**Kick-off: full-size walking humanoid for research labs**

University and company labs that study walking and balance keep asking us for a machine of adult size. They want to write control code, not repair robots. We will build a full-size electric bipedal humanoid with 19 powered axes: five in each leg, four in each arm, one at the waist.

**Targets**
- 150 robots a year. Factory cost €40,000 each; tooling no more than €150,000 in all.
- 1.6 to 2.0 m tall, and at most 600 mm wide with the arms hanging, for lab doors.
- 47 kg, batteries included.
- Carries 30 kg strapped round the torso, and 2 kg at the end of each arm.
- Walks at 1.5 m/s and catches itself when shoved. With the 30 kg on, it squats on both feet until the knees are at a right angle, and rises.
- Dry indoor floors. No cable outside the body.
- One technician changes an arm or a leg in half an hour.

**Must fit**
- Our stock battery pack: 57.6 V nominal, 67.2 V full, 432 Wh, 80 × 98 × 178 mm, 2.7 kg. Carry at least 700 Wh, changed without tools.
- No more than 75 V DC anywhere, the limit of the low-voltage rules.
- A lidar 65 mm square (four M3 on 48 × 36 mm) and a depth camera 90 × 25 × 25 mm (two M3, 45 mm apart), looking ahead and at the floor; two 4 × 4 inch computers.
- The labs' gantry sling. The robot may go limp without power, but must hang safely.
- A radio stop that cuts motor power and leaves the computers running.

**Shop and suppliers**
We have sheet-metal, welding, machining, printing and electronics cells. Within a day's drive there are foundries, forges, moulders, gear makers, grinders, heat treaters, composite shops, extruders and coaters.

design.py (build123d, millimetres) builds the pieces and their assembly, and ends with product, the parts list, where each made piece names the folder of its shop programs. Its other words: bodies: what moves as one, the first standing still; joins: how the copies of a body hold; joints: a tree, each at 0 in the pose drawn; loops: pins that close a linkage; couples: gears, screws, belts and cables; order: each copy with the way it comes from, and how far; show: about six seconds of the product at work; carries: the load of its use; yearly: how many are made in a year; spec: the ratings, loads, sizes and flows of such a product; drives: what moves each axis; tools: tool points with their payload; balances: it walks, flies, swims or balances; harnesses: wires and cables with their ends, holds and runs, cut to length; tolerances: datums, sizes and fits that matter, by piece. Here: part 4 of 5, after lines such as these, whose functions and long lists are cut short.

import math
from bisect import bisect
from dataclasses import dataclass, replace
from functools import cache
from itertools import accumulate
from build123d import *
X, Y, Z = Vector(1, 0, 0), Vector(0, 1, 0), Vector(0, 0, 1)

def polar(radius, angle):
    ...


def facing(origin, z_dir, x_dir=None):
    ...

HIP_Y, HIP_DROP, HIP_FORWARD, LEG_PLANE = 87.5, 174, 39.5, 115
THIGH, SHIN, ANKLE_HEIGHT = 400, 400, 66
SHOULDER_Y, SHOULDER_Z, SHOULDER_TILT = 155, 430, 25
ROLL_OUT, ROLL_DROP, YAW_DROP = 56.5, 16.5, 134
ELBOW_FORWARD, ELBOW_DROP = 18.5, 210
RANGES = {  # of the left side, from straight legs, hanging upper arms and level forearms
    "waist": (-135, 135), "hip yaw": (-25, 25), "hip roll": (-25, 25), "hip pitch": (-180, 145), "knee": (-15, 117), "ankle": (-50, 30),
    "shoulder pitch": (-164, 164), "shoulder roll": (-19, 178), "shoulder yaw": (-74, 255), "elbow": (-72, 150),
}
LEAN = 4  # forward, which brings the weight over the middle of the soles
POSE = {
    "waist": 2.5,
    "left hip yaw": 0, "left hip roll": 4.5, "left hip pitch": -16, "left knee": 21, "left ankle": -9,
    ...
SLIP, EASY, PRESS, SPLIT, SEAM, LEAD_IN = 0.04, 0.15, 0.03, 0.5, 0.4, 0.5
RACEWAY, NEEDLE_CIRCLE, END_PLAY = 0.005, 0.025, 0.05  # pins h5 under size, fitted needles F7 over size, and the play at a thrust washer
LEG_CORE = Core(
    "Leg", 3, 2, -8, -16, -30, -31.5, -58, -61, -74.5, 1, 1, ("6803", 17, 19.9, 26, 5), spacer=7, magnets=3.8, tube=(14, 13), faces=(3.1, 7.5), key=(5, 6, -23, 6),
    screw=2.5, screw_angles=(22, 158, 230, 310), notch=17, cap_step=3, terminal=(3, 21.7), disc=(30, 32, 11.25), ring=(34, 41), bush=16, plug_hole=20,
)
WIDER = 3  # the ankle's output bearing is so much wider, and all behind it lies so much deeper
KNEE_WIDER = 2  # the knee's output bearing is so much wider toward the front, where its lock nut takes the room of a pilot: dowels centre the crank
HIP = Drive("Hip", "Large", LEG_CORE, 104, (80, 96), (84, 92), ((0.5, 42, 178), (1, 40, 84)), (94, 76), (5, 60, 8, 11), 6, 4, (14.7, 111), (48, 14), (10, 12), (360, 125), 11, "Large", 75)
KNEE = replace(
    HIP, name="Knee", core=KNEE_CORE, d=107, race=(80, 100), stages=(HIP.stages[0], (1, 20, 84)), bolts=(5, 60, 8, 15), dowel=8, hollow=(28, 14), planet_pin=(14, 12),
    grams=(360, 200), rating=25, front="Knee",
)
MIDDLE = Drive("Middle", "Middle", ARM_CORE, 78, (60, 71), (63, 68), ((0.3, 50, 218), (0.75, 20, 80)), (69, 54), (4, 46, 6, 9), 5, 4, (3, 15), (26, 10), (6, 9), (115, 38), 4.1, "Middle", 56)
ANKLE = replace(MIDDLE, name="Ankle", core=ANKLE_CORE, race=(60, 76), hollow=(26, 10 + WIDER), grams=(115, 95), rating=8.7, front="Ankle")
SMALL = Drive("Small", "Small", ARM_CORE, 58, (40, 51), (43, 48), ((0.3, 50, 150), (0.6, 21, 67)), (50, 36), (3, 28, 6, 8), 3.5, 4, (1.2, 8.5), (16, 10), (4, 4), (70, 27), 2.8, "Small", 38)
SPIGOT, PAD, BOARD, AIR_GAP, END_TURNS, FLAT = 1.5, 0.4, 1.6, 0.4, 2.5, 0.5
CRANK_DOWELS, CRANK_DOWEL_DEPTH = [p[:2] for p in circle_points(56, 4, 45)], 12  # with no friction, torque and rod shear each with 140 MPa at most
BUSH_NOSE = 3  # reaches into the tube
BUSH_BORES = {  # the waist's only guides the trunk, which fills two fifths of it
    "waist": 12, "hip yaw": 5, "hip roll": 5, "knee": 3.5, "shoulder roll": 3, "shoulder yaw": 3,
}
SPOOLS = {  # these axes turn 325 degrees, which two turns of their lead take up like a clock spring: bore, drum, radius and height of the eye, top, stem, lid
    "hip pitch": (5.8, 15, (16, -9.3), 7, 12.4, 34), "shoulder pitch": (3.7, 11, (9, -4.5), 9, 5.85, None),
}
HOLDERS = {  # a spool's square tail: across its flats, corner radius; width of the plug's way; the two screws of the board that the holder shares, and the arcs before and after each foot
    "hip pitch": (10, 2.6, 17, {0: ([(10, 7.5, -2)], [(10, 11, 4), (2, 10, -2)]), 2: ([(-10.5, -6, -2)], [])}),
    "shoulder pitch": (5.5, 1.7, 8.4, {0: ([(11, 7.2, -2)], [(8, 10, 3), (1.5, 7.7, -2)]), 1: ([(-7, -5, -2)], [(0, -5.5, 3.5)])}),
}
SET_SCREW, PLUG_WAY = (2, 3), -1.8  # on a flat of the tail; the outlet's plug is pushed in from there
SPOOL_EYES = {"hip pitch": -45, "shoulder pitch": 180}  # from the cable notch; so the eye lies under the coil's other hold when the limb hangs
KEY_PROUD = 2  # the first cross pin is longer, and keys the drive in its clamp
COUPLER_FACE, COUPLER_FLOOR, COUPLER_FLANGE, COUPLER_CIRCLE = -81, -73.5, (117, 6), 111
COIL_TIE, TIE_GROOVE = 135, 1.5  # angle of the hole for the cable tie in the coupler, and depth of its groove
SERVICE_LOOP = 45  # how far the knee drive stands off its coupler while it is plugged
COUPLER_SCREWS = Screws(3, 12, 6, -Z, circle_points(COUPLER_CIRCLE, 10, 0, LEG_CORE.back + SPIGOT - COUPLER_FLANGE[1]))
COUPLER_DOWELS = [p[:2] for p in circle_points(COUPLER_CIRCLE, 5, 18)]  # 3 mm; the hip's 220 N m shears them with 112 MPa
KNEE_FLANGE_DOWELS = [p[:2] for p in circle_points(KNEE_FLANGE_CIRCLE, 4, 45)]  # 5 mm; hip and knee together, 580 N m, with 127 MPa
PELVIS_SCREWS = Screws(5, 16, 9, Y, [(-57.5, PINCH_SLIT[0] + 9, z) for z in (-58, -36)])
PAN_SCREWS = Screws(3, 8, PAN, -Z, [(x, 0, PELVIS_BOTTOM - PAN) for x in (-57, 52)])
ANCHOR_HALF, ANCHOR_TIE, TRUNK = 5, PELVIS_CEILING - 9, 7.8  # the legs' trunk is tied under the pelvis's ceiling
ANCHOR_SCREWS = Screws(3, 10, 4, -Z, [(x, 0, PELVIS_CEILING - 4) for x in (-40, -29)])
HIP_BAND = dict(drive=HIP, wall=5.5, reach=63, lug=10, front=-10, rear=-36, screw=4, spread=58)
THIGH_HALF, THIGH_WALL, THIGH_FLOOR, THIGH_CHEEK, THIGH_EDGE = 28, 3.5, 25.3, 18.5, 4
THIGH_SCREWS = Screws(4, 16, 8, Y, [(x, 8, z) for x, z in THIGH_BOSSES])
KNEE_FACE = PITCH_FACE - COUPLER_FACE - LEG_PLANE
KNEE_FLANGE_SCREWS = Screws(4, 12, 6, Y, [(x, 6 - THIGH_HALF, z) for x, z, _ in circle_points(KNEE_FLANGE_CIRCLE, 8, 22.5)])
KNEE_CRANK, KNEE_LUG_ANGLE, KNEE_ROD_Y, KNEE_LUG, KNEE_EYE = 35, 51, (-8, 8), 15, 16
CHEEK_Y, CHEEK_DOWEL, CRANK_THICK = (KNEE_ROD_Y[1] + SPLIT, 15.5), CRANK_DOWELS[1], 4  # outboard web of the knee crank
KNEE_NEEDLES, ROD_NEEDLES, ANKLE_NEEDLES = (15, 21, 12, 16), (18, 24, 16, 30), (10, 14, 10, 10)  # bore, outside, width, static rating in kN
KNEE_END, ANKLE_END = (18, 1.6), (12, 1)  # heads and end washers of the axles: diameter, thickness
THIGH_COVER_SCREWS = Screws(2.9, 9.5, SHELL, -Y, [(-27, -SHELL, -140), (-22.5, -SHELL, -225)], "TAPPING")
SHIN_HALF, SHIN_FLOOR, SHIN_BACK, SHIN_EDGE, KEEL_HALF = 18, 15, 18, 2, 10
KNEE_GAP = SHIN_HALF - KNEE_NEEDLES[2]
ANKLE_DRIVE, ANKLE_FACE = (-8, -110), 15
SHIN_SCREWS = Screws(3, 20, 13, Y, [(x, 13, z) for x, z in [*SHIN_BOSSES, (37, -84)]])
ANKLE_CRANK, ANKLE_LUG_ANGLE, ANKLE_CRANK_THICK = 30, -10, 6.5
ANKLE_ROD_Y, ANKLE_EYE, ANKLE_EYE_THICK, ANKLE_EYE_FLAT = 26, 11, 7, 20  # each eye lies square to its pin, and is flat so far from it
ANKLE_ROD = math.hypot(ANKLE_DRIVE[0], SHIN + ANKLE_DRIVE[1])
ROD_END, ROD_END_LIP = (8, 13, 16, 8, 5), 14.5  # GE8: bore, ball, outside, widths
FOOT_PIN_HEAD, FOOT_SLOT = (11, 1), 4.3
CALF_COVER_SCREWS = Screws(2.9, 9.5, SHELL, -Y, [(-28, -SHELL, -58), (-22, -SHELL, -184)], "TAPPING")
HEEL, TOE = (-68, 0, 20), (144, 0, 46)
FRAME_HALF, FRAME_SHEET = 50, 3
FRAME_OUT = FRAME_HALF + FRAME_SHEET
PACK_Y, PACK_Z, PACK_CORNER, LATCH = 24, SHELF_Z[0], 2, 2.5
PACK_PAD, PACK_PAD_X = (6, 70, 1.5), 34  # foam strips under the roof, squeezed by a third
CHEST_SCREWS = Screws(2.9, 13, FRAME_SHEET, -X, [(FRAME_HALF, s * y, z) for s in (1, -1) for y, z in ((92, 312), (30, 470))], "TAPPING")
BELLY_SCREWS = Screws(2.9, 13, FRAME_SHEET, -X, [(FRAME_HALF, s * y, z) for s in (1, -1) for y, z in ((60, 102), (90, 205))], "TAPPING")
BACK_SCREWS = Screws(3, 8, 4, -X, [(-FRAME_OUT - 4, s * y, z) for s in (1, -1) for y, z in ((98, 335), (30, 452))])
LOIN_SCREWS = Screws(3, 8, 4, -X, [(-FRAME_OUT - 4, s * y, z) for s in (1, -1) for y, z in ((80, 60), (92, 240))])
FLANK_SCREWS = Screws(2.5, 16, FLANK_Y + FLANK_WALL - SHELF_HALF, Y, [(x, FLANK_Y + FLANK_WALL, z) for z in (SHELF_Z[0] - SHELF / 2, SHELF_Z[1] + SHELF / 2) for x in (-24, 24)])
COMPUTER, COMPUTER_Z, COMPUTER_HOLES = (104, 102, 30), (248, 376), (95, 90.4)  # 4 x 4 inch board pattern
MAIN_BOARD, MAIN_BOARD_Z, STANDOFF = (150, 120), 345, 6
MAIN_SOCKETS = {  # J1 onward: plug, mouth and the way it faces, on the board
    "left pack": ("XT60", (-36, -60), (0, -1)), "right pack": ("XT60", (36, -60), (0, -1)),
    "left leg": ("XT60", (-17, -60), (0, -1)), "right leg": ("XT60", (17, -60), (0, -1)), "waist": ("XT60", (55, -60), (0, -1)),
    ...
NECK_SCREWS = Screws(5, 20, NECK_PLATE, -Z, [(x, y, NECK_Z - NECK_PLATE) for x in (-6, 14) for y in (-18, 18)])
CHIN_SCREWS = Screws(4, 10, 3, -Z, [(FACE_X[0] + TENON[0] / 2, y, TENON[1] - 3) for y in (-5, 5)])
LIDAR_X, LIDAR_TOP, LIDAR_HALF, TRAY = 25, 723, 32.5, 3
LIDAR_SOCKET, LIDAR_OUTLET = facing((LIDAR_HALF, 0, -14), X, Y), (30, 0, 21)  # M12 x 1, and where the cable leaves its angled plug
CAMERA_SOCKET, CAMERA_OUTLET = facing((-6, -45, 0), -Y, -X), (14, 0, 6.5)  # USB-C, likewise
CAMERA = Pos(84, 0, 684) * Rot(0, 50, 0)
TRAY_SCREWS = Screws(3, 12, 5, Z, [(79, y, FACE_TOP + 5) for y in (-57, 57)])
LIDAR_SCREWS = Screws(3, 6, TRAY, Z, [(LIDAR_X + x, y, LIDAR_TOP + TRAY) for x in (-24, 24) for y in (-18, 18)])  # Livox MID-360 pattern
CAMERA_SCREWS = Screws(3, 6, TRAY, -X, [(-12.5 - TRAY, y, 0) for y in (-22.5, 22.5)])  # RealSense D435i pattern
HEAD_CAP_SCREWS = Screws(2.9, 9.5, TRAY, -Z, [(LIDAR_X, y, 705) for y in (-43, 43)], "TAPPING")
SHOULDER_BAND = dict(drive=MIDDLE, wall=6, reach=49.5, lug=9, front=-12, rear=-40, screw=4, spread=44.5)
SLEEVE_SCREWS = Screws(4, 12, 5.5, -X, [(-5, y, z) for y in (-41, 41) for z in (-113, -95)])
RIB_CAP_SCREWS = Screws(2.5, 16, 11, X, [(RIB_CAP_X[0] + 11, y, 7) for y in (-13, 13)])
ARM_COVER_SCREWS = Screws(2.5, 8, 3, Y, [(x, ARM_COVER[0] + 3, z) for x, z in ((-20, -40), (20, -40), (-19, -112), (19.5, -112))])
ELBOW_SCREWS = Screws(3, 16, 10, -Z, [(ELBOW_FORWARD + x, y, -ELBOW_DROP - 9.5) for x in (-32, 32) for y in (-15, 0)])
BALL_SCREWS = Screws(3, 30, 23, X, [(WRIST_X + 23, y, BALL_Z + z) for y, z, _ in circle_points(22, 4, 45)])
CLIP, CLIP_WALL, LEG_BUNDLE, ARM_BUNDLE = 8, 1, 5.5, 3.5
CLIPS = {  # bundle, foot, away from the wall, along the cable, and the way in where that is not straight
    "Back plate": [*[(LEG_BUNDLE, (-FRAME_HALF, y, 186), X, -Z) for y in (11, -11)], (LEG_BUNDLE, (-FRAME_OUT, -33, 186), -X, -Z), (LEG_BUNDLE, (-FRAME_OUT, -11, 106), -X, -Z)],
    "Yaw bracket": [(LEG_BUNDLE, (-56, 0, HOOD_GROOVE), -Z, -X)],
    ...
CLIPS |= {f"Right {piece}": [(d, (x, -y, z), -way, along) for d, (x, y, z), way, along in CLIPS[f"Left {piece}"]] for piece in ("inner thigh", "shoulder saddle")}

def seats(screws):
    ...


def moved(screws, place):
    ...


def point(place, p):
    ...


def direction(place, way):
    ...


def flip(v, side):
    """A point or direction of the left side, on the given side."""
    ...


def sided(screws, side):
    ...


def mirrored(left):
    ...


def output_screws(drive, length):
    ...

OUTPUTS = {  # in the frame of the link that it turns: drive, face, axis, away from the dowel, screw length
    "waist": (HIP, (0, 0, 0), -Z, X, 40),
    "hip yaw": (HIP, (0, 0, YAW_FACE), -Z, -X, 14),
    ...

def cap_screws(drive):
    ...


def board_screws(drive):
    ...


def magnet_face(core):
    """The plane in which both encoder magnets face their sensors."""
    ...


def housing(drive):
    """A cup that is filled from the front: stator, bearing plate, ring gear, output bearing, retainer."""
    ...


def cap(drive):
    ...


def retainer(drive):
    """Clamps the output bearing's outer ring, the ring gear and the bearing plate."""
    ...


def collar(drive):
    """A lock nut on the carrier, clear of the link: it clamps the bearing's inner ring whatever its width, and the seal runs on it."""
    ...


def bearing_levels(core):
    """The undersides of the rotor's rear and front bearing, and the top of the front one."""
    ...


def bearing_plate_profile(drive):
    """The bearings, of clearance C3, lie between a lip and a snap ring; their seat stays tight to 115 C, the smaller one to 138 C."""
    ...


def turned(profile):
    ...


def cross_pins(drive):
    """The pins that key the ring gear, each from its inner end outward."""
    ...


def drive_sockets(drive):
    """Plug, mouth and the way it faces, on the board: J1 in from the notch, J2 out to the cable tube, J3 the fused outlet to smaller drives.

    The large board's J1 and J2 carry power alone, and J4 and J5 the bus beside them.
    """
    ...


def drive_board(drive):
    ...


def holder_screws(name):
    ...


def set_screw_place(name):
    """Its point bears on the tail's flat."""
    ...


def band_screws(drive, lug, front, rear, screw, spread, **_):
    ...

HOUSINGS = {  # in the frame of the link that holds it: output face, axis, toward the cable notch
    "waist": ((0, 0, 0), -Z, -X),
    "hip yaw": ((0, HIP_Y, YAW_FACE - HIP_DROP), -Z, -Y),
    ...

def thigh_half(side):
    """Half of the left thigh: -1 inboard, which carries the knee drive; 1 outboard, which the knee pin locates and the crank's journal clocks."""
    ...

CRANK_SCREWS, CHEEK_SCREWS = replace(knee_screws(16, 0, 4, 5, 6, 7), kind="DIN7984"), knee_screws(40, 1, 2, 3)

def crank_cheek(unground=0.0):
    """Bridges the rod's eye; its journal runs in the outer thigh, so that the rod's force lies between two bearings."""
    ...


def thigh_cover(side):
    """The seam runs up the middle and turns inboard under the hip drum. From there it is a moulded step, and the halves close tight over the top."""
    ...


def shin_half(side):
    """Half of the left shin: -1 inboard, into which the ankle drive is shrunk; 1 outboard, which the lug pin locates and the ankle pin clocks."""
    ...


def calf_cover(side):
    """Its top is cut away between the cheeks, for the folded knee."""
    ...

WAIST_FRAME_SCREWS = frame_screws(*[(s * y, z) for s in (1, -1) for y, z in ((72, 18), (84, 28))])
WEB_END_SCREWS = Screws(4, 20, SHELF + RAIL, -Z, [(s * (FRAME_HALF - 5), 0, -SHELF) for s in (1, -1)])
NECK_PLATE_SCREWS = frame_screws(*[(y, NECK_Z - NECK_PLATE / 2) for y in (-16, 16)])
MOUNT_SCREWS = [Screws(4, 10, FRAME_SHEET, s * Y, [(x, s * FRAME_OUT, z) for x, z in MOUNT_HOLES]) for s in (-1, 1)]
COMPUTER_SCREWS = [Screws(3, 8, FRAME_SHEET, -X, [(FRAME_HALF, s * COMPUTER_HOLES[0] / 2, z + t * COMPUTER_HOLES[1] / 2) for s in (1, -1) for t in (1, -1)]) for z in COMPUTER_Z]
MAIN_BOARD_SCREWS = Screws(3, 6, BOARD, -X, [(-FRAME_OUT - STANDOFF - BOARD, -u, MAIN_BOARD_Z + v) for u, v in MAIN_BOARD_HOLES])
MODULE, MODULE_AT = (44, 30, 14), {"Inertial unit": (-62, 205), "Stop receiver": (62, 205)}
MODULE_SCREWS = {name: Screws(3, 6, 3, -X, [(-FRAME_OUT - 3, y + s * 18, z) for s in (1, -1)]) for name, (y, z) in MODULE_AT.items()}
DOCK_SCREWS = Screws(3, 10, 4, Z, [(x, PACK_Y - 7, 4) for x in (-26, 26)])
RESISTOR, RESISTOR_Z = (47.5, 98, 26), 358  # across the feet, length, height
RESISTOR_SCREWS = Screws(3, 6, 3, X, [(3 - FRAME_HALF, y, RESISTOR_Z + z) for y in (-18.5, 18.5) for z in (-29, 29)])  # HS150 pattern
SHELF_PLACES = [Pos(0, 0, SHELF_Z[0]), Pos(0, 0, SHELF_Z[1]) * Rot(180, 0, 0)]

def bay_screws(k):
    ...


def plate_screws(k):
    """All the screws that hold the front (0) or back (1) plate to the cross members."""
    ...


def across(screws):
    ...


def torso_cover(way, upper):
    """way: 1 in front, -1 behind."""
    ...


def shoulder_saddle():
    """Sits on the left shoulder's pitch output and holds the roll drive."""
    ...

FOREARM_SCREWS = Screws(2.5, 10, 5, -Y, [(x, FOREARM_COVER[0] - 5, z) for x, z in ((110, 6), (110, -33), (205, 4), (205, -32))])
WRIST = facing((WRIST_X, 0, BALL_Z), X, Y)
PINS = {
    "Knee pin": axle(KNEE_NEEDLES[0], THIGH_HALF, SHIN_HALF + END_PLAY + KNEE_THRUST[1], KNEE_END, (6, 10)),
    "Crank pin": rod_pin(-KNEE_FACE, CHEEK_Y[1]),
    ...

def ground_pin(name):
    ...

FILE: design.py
def make_belly_cover():
    return torso_cover(1, upper=False).piece()


def make_chest_cover():
    return torso_cover(1, upper=True).piece()


def make_loin_cover():
    return torso_cover(-1, upper=False).piece()


def make_back_cover():
    return torso_cover(-1, upper=True).piece()


def make_left_inner_thigh():
    return thigh_half(-1)


def make_crank_pin():
    return ground_pin("Crank pin")


def make_knee_pin():
    return ground_pin("Knee pin")


def make_left_inner_shin():
    return shin_half(-1)


def make_lug_pin():
    return ground_pin("Lug pin")


def make_ankle_pin():
    return ground_pin("Ankle pin")


def make_foot_pin():
    return ground_pin("Foot pin")


def make_ankle_crank_pin():
    return ground_pin("Ankle crank pin")


def make_left_outer_shin():
    return shin_half(1)


def make_left_crank_cheek():
    return crank_cheek()

def make_left_outer_thigh():
    return thigh_half(1)


def make_left_inner_thigh_cover():
    return thigh_cover(-1).piece()


def make_left_outer_thigh_cover():
    return thigh_cover(1).piece()


def make_left_inner_calf_cover():
    return calf_cover(-1).piece()


def make_left_outer_calf_cover():
    return calf_cover(1).piece()


def make_left_shoulder_saddle():
    return shoulder_saddle()


def make_small_housing():
    return housing(SMALL)


def make_small_bearing_plate():
    return turned(bearing_plate_profile(SMALL))


def make_small_collar():
    return collar(SMALL)


def make_small_retainer():
    return retainer(SMALL)


def make_small_drive_board():
    return drive_board(SMALL)


def make_small_cap():
    return cap(SMALL)


def make_right_inner_thigh():
    return mirrored(thigh_half(-1))


def make_right_inner_shin():
    return mirrored(shin_half(-1))


def make_right_outer_shin():
    return mirrored(shin_half(1))


def make_right_crank_cheek():
    return mirrored(crank_cheek())


def make_right_outer_thigh():
    return mirrored(thigh_half(1))


def make_right_inner_thigh_cover():
    return mirrored(thigh_cover(-1).piece())


def make_right_outer_thigh_cover():
    return mirrored(thigh_cover(1).piece())


def make_right_inner_calf_cover():
    return mirrored(calf_cover(-1).piece())


def make_right_outer_calf_cover():
    return mirrored(calf_cover(1).piece())


def make_right_shoulder_saddle():
    return mirrored(shoulder_saddle())


SIDES = {"left": 1, "right": -1}
LINKS, JOINTS, LOOPS, COUPLES, DRIVES = {}, [], [], [], []


def numbers(v):
    return [round(c, 5) for c in Vector(v)]


def hinge(name, on, moves, place, axis, angle, limits=None):
    base = LINKS[on] * place
    LINKS[moves] = base * Rot(*(axis * angle))
    JOINTS.append({"name": name, "type": "hinge", "on": on, "moves": moves, "at": numbers(base.position), "axis": numbers(direction(base, axis))})
    if limits:
        JOINTS[-1]["range"] = [limit - angle for limit in limits]


def limb_axes(s):
    """Axis, the link that it turns, its place on the link before, and its direction: for the leg and for the arm."""
    leg = [
        ("hip yaw", "yaw bracket", Pos(0, s * HIP_Y, -HIP_DROP), Z), ("hip roll", "hip", Pos(HIP_FORWARD, 0, 0), X),
        ("hip pitch", "thigh", Pos(0, s * LEG_PLANE, 0), Y), ("knee", "shin", Pos(0, 0, -THIGH), Y), ("ankle", "foot", Pos(0, 0, -SHIN), Y),
    ]
    arm = [
        ("shoulder pitch", "shoulder", Pos(0, s * SHOULDER_Y, SHOULDER_Z) * Rot(s * SHOULDER_TILT, 0, 0), Y),
        ("shoulder roll", "sleeve", Pos(0, s * ROLL_OUT, -ROLL_DROP) * Rot(-s * SHOULDER_TILT, 0, 0), X),
        ("shoulder yaw", "upper arm", Pos(0, 0, -YAW_DROP), Z), ("elbow", "forearm", Pos(ELBOW_FORWARD, 0, -ELBOW_DROP), Y),
    ]
    return {"pelvis": leg, "torso": arm}


def waist_height():
    """The lower sole touches the floor."""
    lowest = []
    for side, s in SIDES.items():
        foot = Rot(0, LEAN, 0)
        for name, _, place, axis in limb_axes(s)["pelvis"]:
            foot = foot * place * Rot(*(axis * POSE[f"{side} {name}"]))
        lowest += [point(foot, (x, y, -ANKLE_HEIGHT)).Z for x, _, r in (TOE, HEEL) for y in (r, -r)]
    return -min(lowest)


def parallelogram(side, name, on, moves, crank_at, radius, lug_angle, rod_angle):
    """Crank and rod that turn a joint one to one."""
    joint, on = f"{side} {name}", f"{side} {on}"
    angle = POSE[joint] - lug_angle
    hinge(f"{joint} crank", on, f"{joint} crank", crank_at, Y, angle)
    hinge(f"{joint} rod", f"{joint} crank", f"{joint} rod", Pos(radius, 0, 0), Y, rod_angle - angle)
    lug = LINKS[f"{side} {moves}"] * Rot(0, -lug_angle, 0) * Pos(radius, 0, 0)
    LOOPS.append({"between": [f"{joint} rod", f"{side} {moves}"], "at": numbers(lug.position), "axis": numbers(direction(lug, Y))})


def lay_out_links():
    LINKS["pelvis"] = Pos(0, 0, waist_height()) * Rot(0, 0, -90) * Rot(0, LEAN, 0)
    hinge("waist", "pelvis", "torso", Location(), Z, POSE["waist"], RANGES["waist"])
    for side, s in SIDES.items():
        for on, axes in limb_axes(s).items():
            for name, link, place, axis in axes:
                limits = RANGES[name] if axis == Y else sorted(s * limit for limit in RANGES[name])
                hinge(f"{side} {name}", on, f"{side} {link}", place, axis, POSE[f"{side} {name}"], limits)
                on = f"{side} {link}"
        parallelogram(side, "knee", "thigh", "shin", Location(), KNEE_CRANK, KNEE_LUG_ANGLE, 0)
        lean = math.degrees(math.asin(ANKLE_DRIVE[0] / ANKLE_ROD))
        parallelogram(side, "ankle", "shin", "foot", Pos(ANKLE_DRIVE[0], 0, ANKLE_DRIVE[1]), ANKLE_CRANK, ANKLE_LUG_ANGLE, lean)


# ================================================================ where each copy goes, how it is held, and in which order
PLACES, BODIES, JOINS, ORDER, SCREW_KINDS, UNITS, NAMED, HOLDS = {}, {"pelvis": []}, [], [], {}, {}, {}, {}
SCREW_NAMES = {"ISO4762": "Screw M", "ISO7380": "Button screw M", "DIN7984": "Low head screw M", "TAPPING": "Plastics screw "}


@dataclass
class Bench:
    """Where pieces are put together: a list of steps, the link that they belong to, and the frame that they are drawn in."""
    steps: list
    link: str
    frame: Location

    def on(self, link, place=Location()):
        return Bench(self.steps, link, LINKS[link] * place)

    def at(self, place=Location(), link=None):
        return Bench(self.steps, link or self.link, self.frame * place)

    def aside(self):
        return Bench([], self.link, self.frame)

    def copy(self, piece, place=Location()):
        PLACES.setdefault(piece, []).append(self.frame * place)
        name = f"{piece}-{len(PLACES[piece])}"
        BODIES.setdefault(self.link, []).append(name)
        return name

    def step(self, names, *moves):
        self.steps.append({"put": names})
        if len(moves) == 1:
            self.steps[-1].update({"from": numbers(direction(self.frame, moves[0]).normalized()), "travel": round(moves[0].length, 1)})
        elif moves:
            self.steps[-1]["path"] = [numbers(direction(self.frame, move)) for move in moves]

    def put(self, piece, *moves, place=Location(), **joins):
        name = self.copy(piece, place)
        self.step([name], *moves)
        JOINS.extend([name, other, how] for how, other in joins.items())
        return name

    def bring(self, group, bench, *moves):
        self.steps.append({"group": group, "steps": bench.steps})
        self.step([f"@{group}"], *moves)

    def put_with_clips(self, piece):
        """Puts a piece on an empty bench, and sticks its cable clips on."""
        name = self.put(piece)
        for d, foot, way, along, *then in CLIPS[piece]:
            clip = self.put(f"Cable clip {d}", way * (8 if then else 80), *then, place=facing(foot, way, along), glue=name)
            centre = point(self.frame, Vector(foot) + way * (CLIP_WALL + 0.2 + d / 2))
            HOLDS.setdefault(name, []).append({"by": clip, "at": numbers(centre), "along": numbers(direction(self.frame, along))})
        return name

    def bring_with_clips(self, piece, *moves):
        bench = self.aside()
        name = bench.put_with_clips(piece)
        self.bring(f"{self.link} with clips", bench, *moves)
        return name

    def fasten(self, screws, reach=1, then=()):
        """reach: how far beyond their own length the screws are fed in straight; then: the way there."""
        piece = f"{SCREW_NAMES[screws.kind]}{screws.d}x{screws.length}"
        SCREW_KINDS[piece] = screws
        names = [self.copy(piece, seat) for seat in seats(screws)]
        self.step(names, screws.way * (screws.length + reach), *then)
        return names[0]


def shared_place(drive):
    """Where the pieces lie that a drive shares with the others of its size."""
    return Pos(0, 0, -WIDER * (drive is ANKLE))


def build_drive(bench, drive, name, side, moves):
    """Builds a drive without its cap, on a bench of its own in the frame of its housing."""
    joint, core = f"{side} {name}".strip(), drive.core
    s = 1 if name == "elbow" else SIDES.get(side, 1)  # both arms are alike below the shoulder
    case = bench.aside().at(facing(*[flip(v, s) for v in HOUSINGS[name]]))
    output = case.on(moves, facing(*[flip(v, s) for v in OUTPUTS[name][1:4]]))
    up, spinning, deep = Z * 70, f"{joint} rotor", shared_place(drive)
    shell = case.put(f"{drive.name} housing")
    winding = case.put(f"{drive.size} stator", up, place=deep, glue=shell)
    plate = case.aside()
    hub = plate.put(f"{drive.size} bearing plate", place=deep)
    spindle = plate.aside()
    shaft = spindle.at(deep, spinning).put(f"{core.name} rotor shaft")
    for k, z in enumerate(bearing_levels(core)[:2]):
        if k and core.spacer:
            spindle.put("Bearing spacer", Z * 25)
        rings = [spindle.copy(f"Bearing {core.bearing[0]} outer ring", Pos(0, 0, z)), spindle.at(link=spinning).copy(f"Bearing {core.bearing[0]} inner ring", Pos(0, 0, z))]
        spindle.step(rings, Z * 25)
        JOINS.extend([[rings[0], hub, "press"], [rings[1], shaft, "press"]])
    plate.bring(f"{joint} spindle", spindle, Z * 40)
    plate.put(f"Snap ring {core.bearing[3]}", Z * 10, place=deep, snap=hub)
    magnets = plate.at(deep, spinning).put(f"{drive.size} rotor", Z * -40, press=shaft)
    plate.at(deep, spinning).put(f"{core.name} rotor encoder ring", Z * -10, glue=magnets)
    case.bring(f"{joint} motor", plate, up)
    gears = annulus, flange, wheels, pinion = [
        case.copy(f"{drive.name} ring gear"), output.copy(f"{drive.name} carrier"), output.copy(f"{drive.name} planets"), case.at(link=spinning).copy(f"{drive.name} sun"),
    ]
    case.step(gears, up)
    JOINS.extend([[pinion, shaft, "press"], [annulus, shell, "glue"]])
    for k, place in enumerate(cross_pins(drive)):
        case.at(place).put(f"Pull dowel {core.key[0]}x{core.key[1] + KEY_PROUD * (k == 0 and drive is not KNEE)}", Z * 25, press=shell)
    races = [case.copy(f"{drive.front} output bearing outer ring"), output.copy(f"{drive.front} output bearing inner ring")]
    case.step(races, up)
    ahead = Pos(0, 0, KNEE_WIDER * (drive is KNEE))
    output.put(f"{drive.size} collar", Z * 20, place=ahead)
    nut = case.put(f"{drive.front} retainer", Z * 20)
    case.put(f"{drive.size} output seal", Z * 20, place=ahead, press=nut)
    tube = output.put(f"{core.name} cable tube", Z * -70, place=deep, glue=flange)
    output.put(f"{core.name} output encoder ring", Z * -10, place=deep, glue=tube)
    case.put(f"{drive.size} thermal pad", Z * -10, place=Pos(0, 0, core.back) * Rot(180, 0, 0), glue=shell)
    board = case.put(f"{drive.size} drive board", Z * -15, place=Pos(0, 0, core.back - PAD) * Rot(180, 0, 0), solder=winding)
    bush, screws = None, board_screws(drive)
    if name in BUSH_BORES:
        bush = case.put(f"Cable bush {core.bush}x{BUSH_BORES[name]}", Z * -15, glue=board)
    if name in SPOOLS:
        if rest := [p for k, p in enumerate(screws.points) if k not in HOLDERS[name][3]]:
            case.fasten(replace(screws, points=rest))
        case.put(f"{core.name} spool holder", Z * -15)
        case.fasten(holder_screws(name))
        bush = case.put(f"{core.name} cable spool", up, place=Rot(0, 0, SPOOL_EYES[name]))
        screwed = case.at(set_screw_place(name)).put("Set screw M{}x{}".format(*SET_SCREW), Z * 4)
    else:
        screwed = case.fasten(screws)

    turned_joint = next(j for j in JOINTS if {j["on"], j["moves"]} == {bench.link, moves})
    axis = Vector(turned_joint["axis"]) * (1 if turned_joint["moves"] == moves else -1)
    JOINTS.append({"name": spinning, "type": "hinge", "on": bench.link, "moves": spinning, "at": numbers(point(case.frame, Z * core.gear_bottom)), "axis": numbers(axis)})
    COUPLES.append({"follows": spinning, "drive": turned_joint["name"], "ratio": drive.ratio, "between": [pinion, wheels], "unit": True})
    peak, speed = RATINGS[name]
    DRIVES.append({"joint": joint, "by": [winding, magnets], "rated": round(peak / 3), "peak": peak, "speed": round(math.degrees(speed))})
    UNITS[joint] = dict(drive=drive, name=name, case=case, output=output, housing=shell, carrier=flange, board=board, bush=bush, open=screwed, fitted=screwed)
    return case


# The controller folds the current back when the winding's thermistor passes 120 C or the bridge's 100 C: peak torque lasts seconds, rated torque minutes.
# It also caps the knee rod's force at 10 kN, and each pack's lasting current at 24 A.
RATINGS = {
    "waist": (220, 23), "hip yaw": (220, 23), "hip roll": (220, 23), "hip pitch": (220, 23), "knee": (360, 14), "ankle": (59, 9),
    "shoulder pitch": (75, 9), "shoulder roll": (75, 9), "shoulder yaw": (18, 20), "elbow": (18, 20),
}


def beside(bench, joint, part="case"):
    """The same bench, in the frame of a drive's housing or output."""
    return replace(UNITS[joint][part], steps=bench.steps)


def bolt_output(bench, joint, **way):
    drive, *_, length = OUTPUTS[UNITS[joint]["name"]]
    return beside(bench, joint, "output").fasten(output_screws(drive, length), **way)


def clamp_drive(bench, joint, saddle, piece, sizes):
    case, shell = beside(bench, joint), UNITS[joint]["housing"]
    JOINS.append([saddle, shell, "clamp"])
    case.put(piece, X * -60, clamp=shell)
    NAMED[f"{joint} saddle"] = saddle
    UNITS[joint]["fitted"] = case.fasten(band_screws(**sizes))


def close_drive(bench, joint, *moves):
    case, drive = beside(bench, joint), UNITS[joint]["drive"]
    piece = "Waist cap" if joint == "waist" else "Hip cap" if drive is HIP else f"{drive.size} cap"
    lid = case.put(piece, *(moves or [Z * -18]), place=shared_place(drive))
    case.fasten(cap_screws(drive))
    if joint == "waist":
        case.put("Cable bush 18x15", Z * -10, glue=lid)


def along_y(s, x, y, z):
    """The place of a pin or bearing that starts at y of the left side and runs outboard."""
    return facing((x, s * y, z), Y * s)


def build_hip(floor, side, s):
    """Starts a leg on a bench of its own."""
    leg = build_drive(floor.on("pelvis"), HIP, "hip yaw", side, f"{side} yaw bracket")
    bracket = leg.on(f"{side} yaw bracket")
    saddle = bracket.bring_with_clips("Yaw bracket", Z * -20)
    bolt_output(leg, f"{side} hip yaw")
    bracket.bring(f"{side} hip roll drive", build_drive(bracket, HIP, "hip roll", side, f"{side} hip"), Z * -70)
    clamp_drive(leg, f"{side} hip roll", saddle, "Hip band", HIP_BAND)

    hip = leg.on(f"{side} hip")
    saddle = hip.at(Rot(90 - 90 * s, 0, 0)).bring_with_clips("Pitch saddle", X * 20)
    bolt_output(leg, f"{side} hip roll")
    pair = build_drive(hip, HIP, "hip pitch", side, f"{side} thigh")
    knee = build_drive(pair.on(f"{side} thigh"), KNEE, "knee", side, f"{side} knee crank")
    for x, y in COUPLER_DOWELS:
        knee.put("Dowel 3x10", Z * -20, place=Pos(x, y, LEG_CORE.back + SPIGOT - 5), press=UNITS[f"{side} knee"]["housing"])
    joined = beside(pair, f"{side} knee")
    NAMED[f"{side} coupler"] = joined.put("Knee coupler", Z * 20)
    bolt_output(pair, f"{side} hip pitch")
    joined.bring(f"{side} knee drive", knee, Z * SERVICE_LOOP)
    joined.fasten(COUPLER_SCREWS, 80)
    hip.bring(f"{side} pitch and knee drives", pair, X * 70)
    clamp_drive(leg, f"{side} hip pitch", saddle, "Hip band", HIP_BAND)
    return leg


def fit_leg(floor, leg, side, s):
    """The finished leg goes on with two pinch screws and two plugs."""
    pelvis, unit = floor.on("pelvis"), UNITS[f"{side} hip yaw"]
    pelvis.bring(f"{side} leg", leg, Z * -75)
    JOINS.append(["Pelvis-1", unit["housing"], "clamp"])
    unit["fitted"] = pelvis.fasten(sided(PELVIS_SCREWS, s))


def thrust_washer(bench, joint, s, face, z, way):
    bench.put(f"{joint} thrust washer", way, place=along_y(s, 0, face + END_PLAY, z))


def close_axle(bench, joint):
    """End washer and screw, on a bench in the frame of the axle."""
    pin = PINS[f"{joint} pin"]
    bench.put(f"{joint} end washer", Z * 10, place=Pos(0, 0, pin.length))
    bench.fasten(pin.end_screw)


def build_foot(bench, side, s):
    foot = bench.aside().on(f"{side} foot")
    keel_copy = foot.put("Foot")
    foot.put("Toe cap", Z * 30, glue=keel_copy)
    for piece in ("Toe sole", "Heel sole"):
        foot.put(piece, Z * -10, glue=keel_copy)
    for t in (1, -1):
        foot.put("Ankle bearing", Y * t * 15, place=along_y(t, 0, KEEL_HALF - ANKLE_NEEDLES[2], 0), press=keel_copy)
    rod = foot.aside().on(f"{side} ankle rod")
    bar = rod.put("Ankle rod", place=Rot(0, 0, 90 - 90 * s))
    for link, y, z in ((f"{side} foot", 0, -ANKLE_ROD), (f"{side} ankle crank", ANKLE_ROD_Y, 0)):
        rings = [rod.copy("Rod end outer ring", along_y(s, 0, y, z)), rod.at(link=link).copy("Rod end ball", along_y(s, 0, y, z))]
        rod.step(rings, Y * s * -12)
        JOINS.append([rings[0], bar, "press"])
    foot.bring(f"{side} ankle rod", rod, Z * 30)
    x, z = polar(ANKLE_CRANK, ANKLE_LUG_ANGLE)
    foot.put("Foot pin", Y * s * -25, place=along_y(s, x, FOOT_PIN_HEAD[1] - KEEL_HALF, z), press=keel_copy)
    return foot


def build_shin(bench, side, s):
    out, title = Y * s * 60, side.capitalize()
    shin = bench.aside().on(f"{side} shin")
    inner = shin.put(f"{title} inner shin")
    shin.put("Knee bearing", -out, place=along_y(-s, 0, KNEE_GAP, 0), press=inner)
    shin.bring(f"{side} ankle drive", build_drive(shin, ANKLE, "ankle", side, f"{side} ankle crank"), out)
    JOINS.append([UNITS[f"{side} ankle"]["housing"], inner, "press"])
    crank = shin.on(f"{side} ankle crank")
    disc = crank.put("Ankle crank", out, place=Rot(90 - 90 * s, 0, 0))
    bolt_output(shin, f"{side} ankle")
    x, z = polar(KNEE_CRANK, KNEE_LUG_ANGLE)
    shin.put("Lug pin", out, place=along_y(s, x, SPLIT - SHIN_HALF, z), press=inner)
    pivot = shin.at(along_y(s, 0, ANKLE_END[1] - SHIN_HALF, -SHIN))
    pivot.put("Ankle pin", Z * -60, press=inner)
    thrust_washer(shin, "Ankle", -s, KEEL_HALF, -SHIN, out)
    shin.bring(f"{side} foot", build_foot(shin, side, s), out)
    thrust_washer(shin, "Ankle", s, KEEL_HALF, -SHIN, out)
    crank.put("Ankle crank pin", out, place=along_y(-s, ANKLE_CRANK, -ANKLE_ROD_Y - ROD_END[3] / 2, 0), press=disc)
    rod = shin.aside().on(f"{side} knee rod")
    bar = rod.put("Knee rod", place=Rot(0, 0, 90 - 90 * s))
    for z in (0, -THIGH):
        rod.put("Rod bearing", out, place=along_y(s, 0, -ROD_NEEDLES[2] / 2, z), press=bar)
    shin.bring(f"{side} knee rod", rod, out)
    outer = shin.put(f"{title} outer shin", out)
    shin.fasten(sided(SHIN_SCREWS, s))
    shin.put("Knee bearing", out, place=along_y(s, 0, KNEE_GAP, 0), press=outer)
    close_axle(pivot, "Ankle")
    return shin


def build_leg(floor, side, s):
    out, title, leg = Y * s * 70, side.capitalize(), build_hip(floor, side, s)
    thigh = leg.on(f"{side} thigh")
    half = thigh.aside()
    inner = half.put_with_clips(f"{title} inner thigh")
    half.put(f"{title} inner thigh cover", -out)
    thigh.bring(f"{side} inner thigh", half, out)
    for x, z in KNEE_FLANGE_DOWELS:
        thigh.put("Dowel 5x12", out, place=along_y(s, x, -THIGH_HALF - 6, z), press=inner)
    thigh.fasten(sided(KNEE_FLANGE_SCREWS, s))
    crank = leg.on(f"{side} knee crank")
    for x, z in CRANK_DOWELS:
        piece = "Dowel 8x24" if (x, z) == CHEEK_DOWEL else "Dowel 8x16"
        crank.put(piece, out, place=along_y(s, x, KNEE_FACE - CRANK_DOWEL_DEPTH, z), press=UNITS[f"{side} knee"]["carrier"])
    pinned = crank.aside()
    disc = pinned.put("Knee crank", place=Rot(90 - 90 * s, 0, 0))
    pinned.put("Crank pin", out, place=along_y(s, KNEE_CRANK, KNEE_FACE, 0), press=disc)
    crank.bring(f"{side} knee crank with pin", pinned, out)
    crank.fasten(sided(CRANK_SCREWS, s))
    pivot = thigh.at(along_y(s, 0, KNEE_END[1] - THIGH_HALF, -THIGH))
    pivot.put("Knee pin", Z * -70, press=inner)
    thrust_washer(thigh, "Knee", -s, SHIN_HALF, -THIGH, out)
    thigh.bring(f"{side} shin", build_shin(leg, side, s), out)
    thrust_washer(thigh, "Knee", s, SHIN_HALF, -THIGH, out)
    crank.put(f"{title} crank cheek", out)
    crank.fasten(sided(CHEEK_SCREWS, s))
    half = thigh.aside()
    outer = half.put(f"{title} outer thigh")
    half.put("Knee bearing", out, place=along_y(s, 0, THIGH_HALF - KNEE_NEEDLES[2], 0), press=outer)
    thigh.bring(f"{side} outer thigh", half, out)
    thigh.fasten(sided(THIGH_SCREWS, s))
    close_axle(pivot, "Knee")
    for joint in ("hip roll", "hip pitch", "ankle"):
        close_drive(leg, f"{side} {joint}")
    shin = leg.on(f"{side} shin")
    shin.put(f"{title} inner calf cover", Y * s * -45, Z * -30, X * 220)
    for bench, cover, screws in ((shin, "calf", CALF_COVER_SCREWS), (thigh, "thigh", THIGH_COVER_SCREWS)):
        bench.put(f"{title} outer {cover} cover", Y * s * 50)
        bench.fasten(sided(screws, s), 50)
    return leg


def build_head(bench):
    head = bench.aside()
    head.put("Neck plate")
    head.put("Neck", Z * 10)
    head.fasten(NECK_SCREWS)
    head.put("Face frame", X * 20)
    head.fasten(CHIN_SCREWS)
    tray = head.aside()
    tray.put("Sensor tray")
    tray.at(CAMERA).put("Depth camera", X * 30)
    tray.at(CAMERA).fasten(CAMERA_SCREWS)
    tray.put("Lidar", X * -80, place=Pos(LIDAR_X, 0, LIDAR_TOP))
    tray.fasten(LIDAR_SCREWS)
    head.bring("sensors", tray, Z * 40)
    head.fasten(TRAY_SCREWS)
    head.at(Pos(LIDAR_X, 0, LIDAR_TOP) * LIDAR_SOCKET).put("Lidar plug", Z * 10)
    head.at(CAMERA * CAMERA_SOCKET).put("Camera plug", Z * 10, snap="Depth camera-1")
    return head


def build_bay(torso):
    bay = torso.aside()
    lower, upper = (bay.at(place) for place in SHELF_PLACES)
    lower.put("Pack shelf")
    for s in SIDES.values():
        end = lower.at(Rot(0, 0, 90 - 90 * s))
        end.put("Pack socket", Z * 10, place=Pos(0, PACK_Y, 0))
        end.fasten(DOCK_SCREWS)
    bay.put("Frame web", Z * 30)
    lower.fasten(WEB_END_SCREWS)
    roof = upper.put("Pack shelf", Z * -10)
    upper.fasten(WEB_END_SCREWS)
    for s in SIDES.values():
        for x in (-PACK_PAD_X, PACK_PAD_X):
            upper.at(Rot(0, 0, 90 - 90 * s)).put("Pack pad", Z * 10, place=Pos(x, PACK_Y + 6, 0), glue=roof)
    return bay


def build_torso(floor):
    torso = floor.on("torso")
    close_drive(floor, "waist")
    for side in SIDES:
        close_drive(floor, f"{side} hip yaw", Z * -12, X * -110)
    saddle = beside(floor, "waist").put("Waist mount", X * 110)
    clamp_drive(floor, "waist", saddle, "Hip band", HIP_BAND)

    back = torso.aside()
    back.put_with_clips("Back plate")
    back.step([back.copy("Standoff", facing((-FRAME_OUT, y, z), -X)) for y, z in across(MAIN_BOARD_SCREWS)], X * -10)
    back.put("Main board", X * -20, place=MAIN_BOARD_PLACE)
    back.fasten(MAIN_BOARD_SCREWS)
    for piece, (y, z) in MODULE_AT.items():
        back.put(piece, X * -20, place=Pos(-FRAME_OUT, y, z))
        back.fasten(MODULE_SCREWS[piece])
    back.put("Brake resistor", X * 20, place=Pos(-FRAME_HALF, 0, RESISTOR_Z))
    back.fasten(RESISTOR_SCREWS)
    torso.bring("back plate", back, X * -30)
    torso.fasten(WAIST_FRAME_SCREWS[1])
    torso.bring("battery bay", build_bay(torso), X * 120)
    torso.fasten(bay_screws(1))
    for side, s in SIDES.items():
        case = build_drive(torso, MIDDLE, "shoulder pitch", side, f"{side} shoulder")
        clamp_drive(case, f"{side} shoulder pitch", case.put("Shoulder mount", X * 50), "Shoulder band", SHOULDER_BAND)
        close_drive(case, f"{side} shoulder pitch")
        torso.bring(f"{side} shoulder pitch drive", case, X * 30)
        torso.fasten(sided(moved(MOUNT_SCREWS[1], facing(*HOUSINGS["shoulder pitch"])), s))
    torso.bring("head", build_head(torso), X * 30)
    NAMED["frame"] = torso.fasten(NECK_PLATE_SCREWS[1])
    front = torso.aside()
    front.put("Front plate")
    for z, screws in zip(COMPUTER_Z, COMPUTER_SCREWS):
        front.put("Computer", X * 10, place=Pos(FRAME_OUT, 0, z))
        front.fasten(screws)
    torso.bring("front plate", front, X * 30)
    NAMED["front plate"] = torso.fasten(plate_screws(0))


MAIN_BOARD_PLACE = facing((-FRAME_OUT - STANDOFF, 0, MAIN_BOARD_Z), -X, -Y)

def build_arm(floor, side):
    """On a bench of its own, from the roll drive to the ball."""
    limb = build_drive(floor.on(f"{side} shoulder"), MIDDLE, "shoulder roll", side, f"{side} sleeve")
    bracket = limb.on(f"{side} sleeve")
    front = NAMED[f"{side} shoulder yaw saddle"] = bracket.bring_with_clips("Shoulder bracket", X * 60)
    bolt_output(limb, f"{side} shoulder roll")
    case = build_drive(bracket, SMALL, "shoulder yaw", side, f"{side} upper arm")
    close_drive(case, f"{side} shoulder yaw")
    bracket.bring(f"{side} shoulder yaw drive", case, X * -50)
    shell = UNITS[f"{side} shoulder yaw"]["housing"]
    JOINS.append([front, shell, "clamp"])
    bracket.put("Sleeve half", X * -50, clamp=shell)
    bracket.fasten(SLEEVE_SCREWS)
    bracket.put("Ribbed cap", X * 20)
    bracket.fasten(RIB_CAP_SCREWS)

    arm = limb.on(f"{side} upper arm")
    bone = NAMED[f"{side} elbow saddle"] = arm.bring_with_clips("Upper arm", Z * -20)
    bolt_output(limb, f"{side} shoulder yaw", reach=ELBOW_DROP)
    arm.bring(f"{side} elbow drive", build_drive(arm, SMALL, "elbow", side, f"{side} forearm"), Z * -40)
    shell = UNITS[f"{side} elbow"]["housing"]
    JOINS.append([bone, shell, "clamp"])
    arm.put("Elbow band", Z * -40, clamp=shell)
    UNITS[f"{side} elbow"]["fitted"] = arm.fasten(ELBOW_SCREWS, 30)
    close_drive(limb, f"{side} elbow")
    arm.put("Upper arm cover", Y * 20)
    arm.fasten(ARM_COVER_SCREWS, 14)

    forearm = limb.aside().on(f"{side} forearm")
    plate = forearm.put("Forearm")
    forearm.put("Forearm cover", Y * -25)
    forearm.fasten(FOREARM_SCREWS)
    core = forearm.put("Ball core", X * 10, place=WRIST)
    forearm.put("Ball", X * 40, place=WRIST, glue=core)
    forearm.fasten(BALL_SCREWS)
    arm.bring(f"{side} forearm", forearm, Y * 16)
    bolt_output(limb, f"{side} elbow", reach=7)
    limb.on(f"{side} forearm").put("Elbow cap", Y * 10, press=plate)
    return limb


def fit_arm(floor, arm, side, s):
    """The finished arm goes on with one clamp and one plug."""
    shoulder = floor.on(f"{side} shoulder")
    saddle = shoulder.bring_with_clips(f"{side.capitalize()} shoulder saddle", Y * s * 20)
    bolt_output(floor, f"{side} shoulder pitch")
    shoulder.bring(f"{side} arm", arm, Y * s * 60)
    clamp_drive(floor, f"{side} shoulder roll", saddle, "Shoulder band", SHOULDER_BAND)
    close_drive(floor, f"{side} shoulder roll")


def dress_torso(floor):
    torso = floor.on("torso")
    for s in SIDES.values():
        flank = torso.at(Rot(0, 0, 90 - 90 * s))
        flank.put("Armhole panel", HOUSINGS["shoulder pitch"][1] * 30)
        flank.put("Flank panel", Y * 20)
        flank.fasten(FLANK_SCREWS)
    for piece, way, screws in (("Belly cover", X, BELLY_SCREWS), ("Chest cover", X, CHEST_SCREWS), ("Loin cover", -X, LOIN_SCREWS), ("Back cover", -X, BACK_SCREWS)):
        torso.put(piece, way * 120)
        torso.fasten(screws)
    crown = torso.put("Head cap", Z * 80)
    torso.fasten(HEAD_CAP_SCREWS)
    torso.put("Brow strip", X * 10, glue=crown)
    for s in SIDES.values():
        torso.at(Rot(0, 0, 90 - 90 * s)).put("Battery pack", Y * 100, place=Pos(0, PACK_Y, PACK_Z), snap="Pack shelf-1")


def build_robot():
    floor = Bench(ORDER, "pelvis", LINKS["pelvis"])
    floor.put("Pelvis")
    floor.bring("waist drive", build_drive(floor.on("torso"), HIP, "waist", "", "pelvis"), Z * 30)
    bolt_output(floor, "waist", reach=50)
    floor.put("Trunk anchor", Z * -60)
    NAMED["waist"] = floor.fasten(ANCHOR_SCREWS, 50)
    floor.put("Pelvis pan", Z * -10)
    floor.fasten(PAN_SCREWS)
    for side, s in SIDES.items():
        fit_leg(floor, build_leg(floor, side, s), side, s)
    build_torso(floor)
    dress_torso(floor)
    for side, s in SIDES.items():
        fit_arm(floor, build_arm(floor, side), side, s)


lay_out_links()
build_robot()


# ================================================================ wiring, all of it inside the robot
# Rails: VPACK 57.6 V (67.2 V full) from two packs, each switched by its own button and behind a 30 A fuse and an ideal diode.
#   VMOT is VPACK behind the soft-start switch, which the stop receiver's contact and the brake resistor's thermal switch hold on. It feeds five buses
#   through 80 V blade fuses in holders: legs 30 A each, waist 20 A, arms 10 A each; these pass twice as much for the half second of a push-off.
#   Where a chain goes on in thinner wire, the drive's board has a time-lag fuse for it: 8 A to an ankle, 3.15 A to an arm's small drives.
#   Braking energy feeds the other drives and, through a switch across each ideal diode, the packs: 2.5 kW. Above 70 V a chopper adds the brake resistor,
#   4.1 kW, which alone takes the 3.8 kW of a hard landing when the packs are full. If the chopper sticks, 40 to 56 A open its 20 A fuse within seconds.
#   Two 12 V 3.3 A converters feed the computers and one of 1.7 A the lidar; the second computer feeds the camera through its USB cable.
#   12 V 1 A feeds the receiver, 3.3 V the bus controller and the inertial unit.
# Each motor and its thermistor are soldered to the controller in their own drive, which also carries both encoders' sensors. There are no brakes.
# Each limb is one chain of power and a twisted RS-485 pair, terminated at both ends: in at a cap's notch to J1, out through the drive's hollow shaft.
#   That lead is threaded, given its housings and tested with its drive on the bench; on the robot it is only plugged.
HARNESSES = []
VOLTS, STRIDE = 57.6, 0.2  # over a stride the drives give rated torque at this share of their top speed
CONTACTS = {"XT60": (2, 1, 1, 2), "Micro-Fit 2x2": (1, 2, 3, 4), "JST XH 4": (1, 2, 3, 4)}  # plus, minus, bus A, bus B; beside an XT60 the bus has a plug of its own
BUS_SOCKETS = {"J1": "J4", "J2": "J5"}
GAUGES = {"Large": 12, "Middle": 18, "Small": 22}
COILED_POLE = (16, 2)  # gauge and count, in one solder cup: the knee's lead flexes at every step, and these 2 mm wires bend at 6.5 diameters inside
CUT_LENGTHS = {  # free lengths from end to end, between the holds, and then those of the branches; both sides are alike
    "waist": [95, 90, 65, 100, 72, 80], "pack": [95, 105], "inertial unit": [105], "stop receiver": [65], "brake resistor": [75, 100], "thermal switch": [75],
    "computer 1": [135, 175], "computer 2": [200], "control link": [280], "network": [165], "camera": [130, 60, 75, 280], "lidar": [85, 60, 80, 90, 175, 165],
    "legs": [200, *[95, 65, 100, 105, 115] * 2], "hip roll": [18, 135, 61, 39, 75], "hip pitch": [18, 90, 42, 39, 56], "knee": [19, 81, 204, 76, 40, 81],
    "ankle": [38, 145, 120, 110, 228], "shoulder pitch": [160], "shoulder roll": [28, 51, 132, 80], "shoulder yaw": [22, 108, 34], "elbow": [14, 168, 85],
}


def via(frame, *points, side=1):
    return [numbers(point(frame, flip(p, side))) for p in points]


def breakout(frame, at, along, side=1):
    return {"at": numbers(point(frame, flip(at, side))), "along": numbers(direction(frame, flip(along, side)).normalized())}


def taped(frame, on, at, along, side=1):
    return {"by": "tape", "on": on, **breakout(frame, at, along, side)}


def tied(frame, to, at, along, side=1):
    return {"tie": to, **breakout(frame, at, along, side)}


def branched(name, after, ends, ways, cover=None, **conductors):
    """Each way leads from an end or a breakout to another, by its points and holds."""
    lengths, holds, runs = iter(CUT_LENGTHS.get(name.removeprefix("left ").removeprefix("right "), ())), [], []
    for way in ways:
        run = []
        for stop in way:
            if isinstance(stop, dict) and stop not in holds:
                holds.append(stop)
            run.append(f"h{holds.index(stop) + 1}" if isinstance(stop, dict) else stop)
            if not isinstance(stop, list) and stop is not way[-1]:
                run.append(next(lengths, 0))
        runs.append({"via": run, **({"cover": cover} if cover else {})})
    HARNESSES.append({"name": name, "after": after, "ends": ends, "holds": {f"h{k}": hold for k, hold in enumerate(holds, 1)}, "runs": runs, **conductors})


def harness(name, after, first, way, last, cover=None, **conductors):
    branched(name, after, {"a": first, "b": last}, [["a", *way, "b"]], cover, **conductors)


def main_end(socket, **more):
    out = direction(LINKS["torso"] * MAIN_BOARD_PLACE, (*MAIN_SOCKETS[socket][2], 0))
    return {"board": "Main board-1", "ref": f"J{list(MAIN_SOCKETS).index(socket) + 1}", "out": numbers(out), "keyed": "by its length and a label", **more}


def drive_end(joint, ref, **more):
    unit = UNITS[joint]
    _, _, (x, y) = drive_sockets(unit["drive"])[ref]
    return {"board": unit["board"], "ref": ref, "out": numbers(direction(unit["case"].frame, (x, -y, 0))), "keyed": "by a label", **more}


def through_shaft(joint):
    """Gripped in the board's bush or in a spool's stem, and down the cable tube."""
    unit = UNITS[joint]
    core, frame, spooled = unit["drive"].core, unit["case"].frame, unit["name"] in SPOOLS
    grip = {"by": unit["bush"], **breakout(frame, (0, 0, magnet_face(core) + BUSH_NOSE / 2 + spooled), Z)}
    return [grip, *via(frame, (0, 0, core.back + 12), (0, 0, core.race_bottom if spooled else -8))]


def coil(joint, radius, height, hand=1):
    """Through a spool's eye, and twice round its drum toward a hold at that radius and height."""
    unit = UNITS[joint]
    frame, (r, z) = unit["case"].frame * Rot(0, 0, SPOOL_EYES[unit["name"]]), SPOOLS[unit["name"]][2]
    helix = [(*polar(r + (radius - r) * (k / 12) ** 3, -60 * k), z + (height - z) * k / 12) for k in range(1, 12)]
    eye = {"by": unit["bush"], **breakout(frame, (r, 0, z), -Y, hand)}
    return [*via(frame, (r / 3, r / 3, z - 1), side=hand), eye, *via(frame, *helix, side=hand)]


def bus_amps(joint):
    """What a drive and those beyond it draw without end."""
    name = UNITS[joint]["name"]
    chain = next((names for axes in limb_axes(1).values() if name in (names := [axis[0] for axis in axes])), [name])
    return sum(peak / 3 * speed * STRIDE for peak, speed in map(RATINGS.get, chain[chain.index(name):])) / VOLTS


def bus_conductors(source, joint, a="a", b="b"):
    """Power wires and the RS-485 pair from a socket of the main board, or from a drive's J2 or J3, to a joint's drive."""
    drive = UNITS[joint]["drive"]
    if source in MAIN_SOCKETS:
        k = list(MAIN_SOCKETS).index(source) - 1
        nets = [f"VBAT{k}>VBAT", "GND", f"BUS{k}_A>BUS_A", f"BUS{k}_B>BUS_B"]
    else:
        nets = ["VBAT_OUT>VBAT" if source == "J3" else "VBAT", "GND", "BUS_A", "BUS_B"]
    poles, own = list(zip(nets, CONTACTS[drive_sockets(drive)["J1"][0]], ("red", "black", "yellow", "green"))), "_bus" * (drive.size == "Large")
    gauge, count = COILED_POLE if drive is KNEE else (GAUGES[drive.size], 1)
    wires = [[net, f"{a}.{pin}", f"{b}.{pin}", f"AWG{gauge} {colour} PTFE flex", round(bus_amps(joint) / count, 1)] for net, pin, colour in poles[:2] * count]
    cores = [[net, str(pin), str(pin), colour, 0.1] for net, pin, colour in poles[2:]]
    return {"wires": wires, "cables": [{"kind": "2x0.08 twisted pair robot cable", "d": 1.9, "from": a + own, "to": b + own, "cores": cores}]}


def bus_ends(source, joint, inlet="J1"):
    """The socket that feeds a joint's drive, and the plugs of its lead."""
    unit, late = UNITS[joint], {"after": UNITS[joint]["fitted"]}
    if source in MAIN_SOCKETS:
        outlet, ends = source, {"a": main_end(source, after=NAMED["frame"])}
    else:
        outlet = "J2" if UNITS[source]["drive"].size == unit["drive"].size else "J3"
        ends = {"a": drive_end(source, outlet, fitted_in_place=True)}
    if unit["name"] == "hip yaw":
        late = {"fitted_in_place": True}
    ends["b"] = drive_end(joint, inlet, **late)
    if unit["drive"].size == "Large":
        ends["a_bus"] = main_end(f"{source} bus", after=NAMED["frame"]) if source in MAIN_SOCKETS else drive_end(source, BUS_SOCKETS[outlet], fitted_in_place=True)
        ends["b_bus"] = drive_end(joint, BUS_SOCKETS[inlet], **late)
    return outlet, ends


def past_inlet(joint):
    """The pair's way from a large cap's notch round the power plug."""
    return via(UNITS[joint]["case"].frame, (51, -5, -65), (42, -11.5, -65.3))


def past_outlet(joint):
    """The pair's way from a large board's outlet round the power plug to the bush."""
    return via(UNITS[joint]["case"].frame, (-20, 13.5, -67), *([(-10, 7, -70), (-4, 1, -68)] if UNITS[joint]["name"] in SPOOLS else [(-10, 10.5, -68), (-2, 3, -66)]))


def bus_cable(source, joint, way, inlet="J1", start=None, finish=None):
    """To a joint's drive, from the drive before it or from the main board. start, finish: the ways of a pair with its own plugs, to the first hold and from the last."""
    (outlet, ends), ways = bus_ends(source, joint, inlet), [["a", *(through_shaft(source) if source not in MAIN_SOCKETS else []), *way, "b"]]
    if "a_bus" in ends:
        first, *_, last = [stop for stop in ways[0] if isinstance(stop, dict)]
        ways += [["a_bus", *(start or past_outlet(source)), first], [last, *(finish or [*way[way.index(last) + 1:-1], *past_inlet(joint)]), "b_bus"]]
    branched(joint, UNITS[joint]["fitted"] if source in MAIN_SOCKETS else UNITS[source]["open"], ends, ways, **bus_conductors(outlet, joint))


def wire_waist():
    """Both legs' cables pass the waist drive's shaft as one loose trunk, which twists between a tie on the web's lower strut and one in the pelvis."""
    torso, pelvis = LINKS["torso"], LINKS["pelvis"]
    upper, lower = tied(torso, "Frame web-1", (-14.5, 0, 138), (1, 0, -1)), tied(pelvis, "Trunk anchor-1", (0, 0, ANCHOR_TIE), -Z)
    ends, ways, conductors = {}, [[upper, *via(torso, (-2, 0, 112), (0, 0, 70), (0, 0, 8)), lower]], {"wires": [], "cables": []}
    for side, s in SIDES.items():
        socket, joint, a, b, clip = f"{side} leg", f"{side} hip yaw", f"{side}_a", f"{side}_b", HOLDS["Back plate-1"][s < 0]
        ends |= {f"{side}_{name}": end for name, end in bus_ends(socket, joint)[1].items()}
        loop = [(0, 4, -54), (0, 14, -60), (0, 22, -50), (0, 18, -32), (0, 26, -18)]
        ways.append([a, *via(torso, (-60, 15, 250), (-48, 11, 226), side=s), clip, *via(torso, (-38, 10, 162), side=s), upper])
        ways.append([lower, *via(pelvis, *loop, side=s), b])
        ways.append([f"{a}_bus", *via(torso, (-59, 5, 255), (-49, 8, 226), side=s), clip])
        ways.append([lower, *via(pelvis * Pos(4 * s, 0, 0), *loop, side=s), *past_inlet(joint), f"{b}_bus"])
        for kind, more in bus_conductors(socket, joint, a, b).items():
            conductors[kind] += more
    branched("legs", NAMED["waist"], ends, ways, **conductors)


def wire_leg(side, s):
    bracket, hip, thigh, shin = (LINKS[f"{side} {link}"] for link in ("yaw bracket", "hip", "thigh", "shin"))
    bus_cable(f"{side} hip yaw", f"{side} hip roll", [
        *via(bracket, (-5, 0, 74), (-24, 0, 66)), *HOLDS[NAMED[f"{side} hip roll saddle"]], *via(bracket, (-90, 0, 63), (-98.7, 0, 49)),
    ])
    bus_cable(f"{side} hip roll", f"{side} hip pitch", [
        *via(hip, (-65, -3, 0), side=s), *HOLDS[NAMED[f"{side} hip pitch saddle"]], *via(hip, (-60, -42, 0), (-48, -47.7, 0), side=s),
    ])
    knee, r, z = UNITS[f"{side} knee"]["case"].frame, (HIP.hollow[0] - LEG_BUNDLE - 1) / 2, 3
    tie = tied(knee, NAMED[f"{side} coupler"], (*polar(r, COIL_TIE), COUPLER_FACE + z), (*polar(1, COIL_TIE - 90), 0))
    bus_cable(f"{side} hip pitch", f"{side} knee", [
        *coil(f"{side} hip pitch", r, z), tie, *via(knee, (-2, 22, -72), (12, 20, -68.5), (12, 11, -68.5), (2, 4, -68)),
    ], "J2", finish=via(knee, (-3, 24, -70), (8, 26, -68), (8, 15, -67.5), (-10, 12, -67)))
    bus_cable(f"{side} knee", f"{side} ankle", [
        *via(thigh, (-2, -4, -8), (-7, -1.5, -30), (-8, -12, -50), side=s), *HOLDS[f"{side.capitalize()} inner thigh-1"],
        *via(thigh, (-2, -16, -335), (-9, -5, -378), (-11.5, -3, -THIGH), side=s), *via(shin, (-7, -3, -35), (-6, -17, -49), (-8, -31, -58), (-8, -35.2, -72), side=s),
    ])
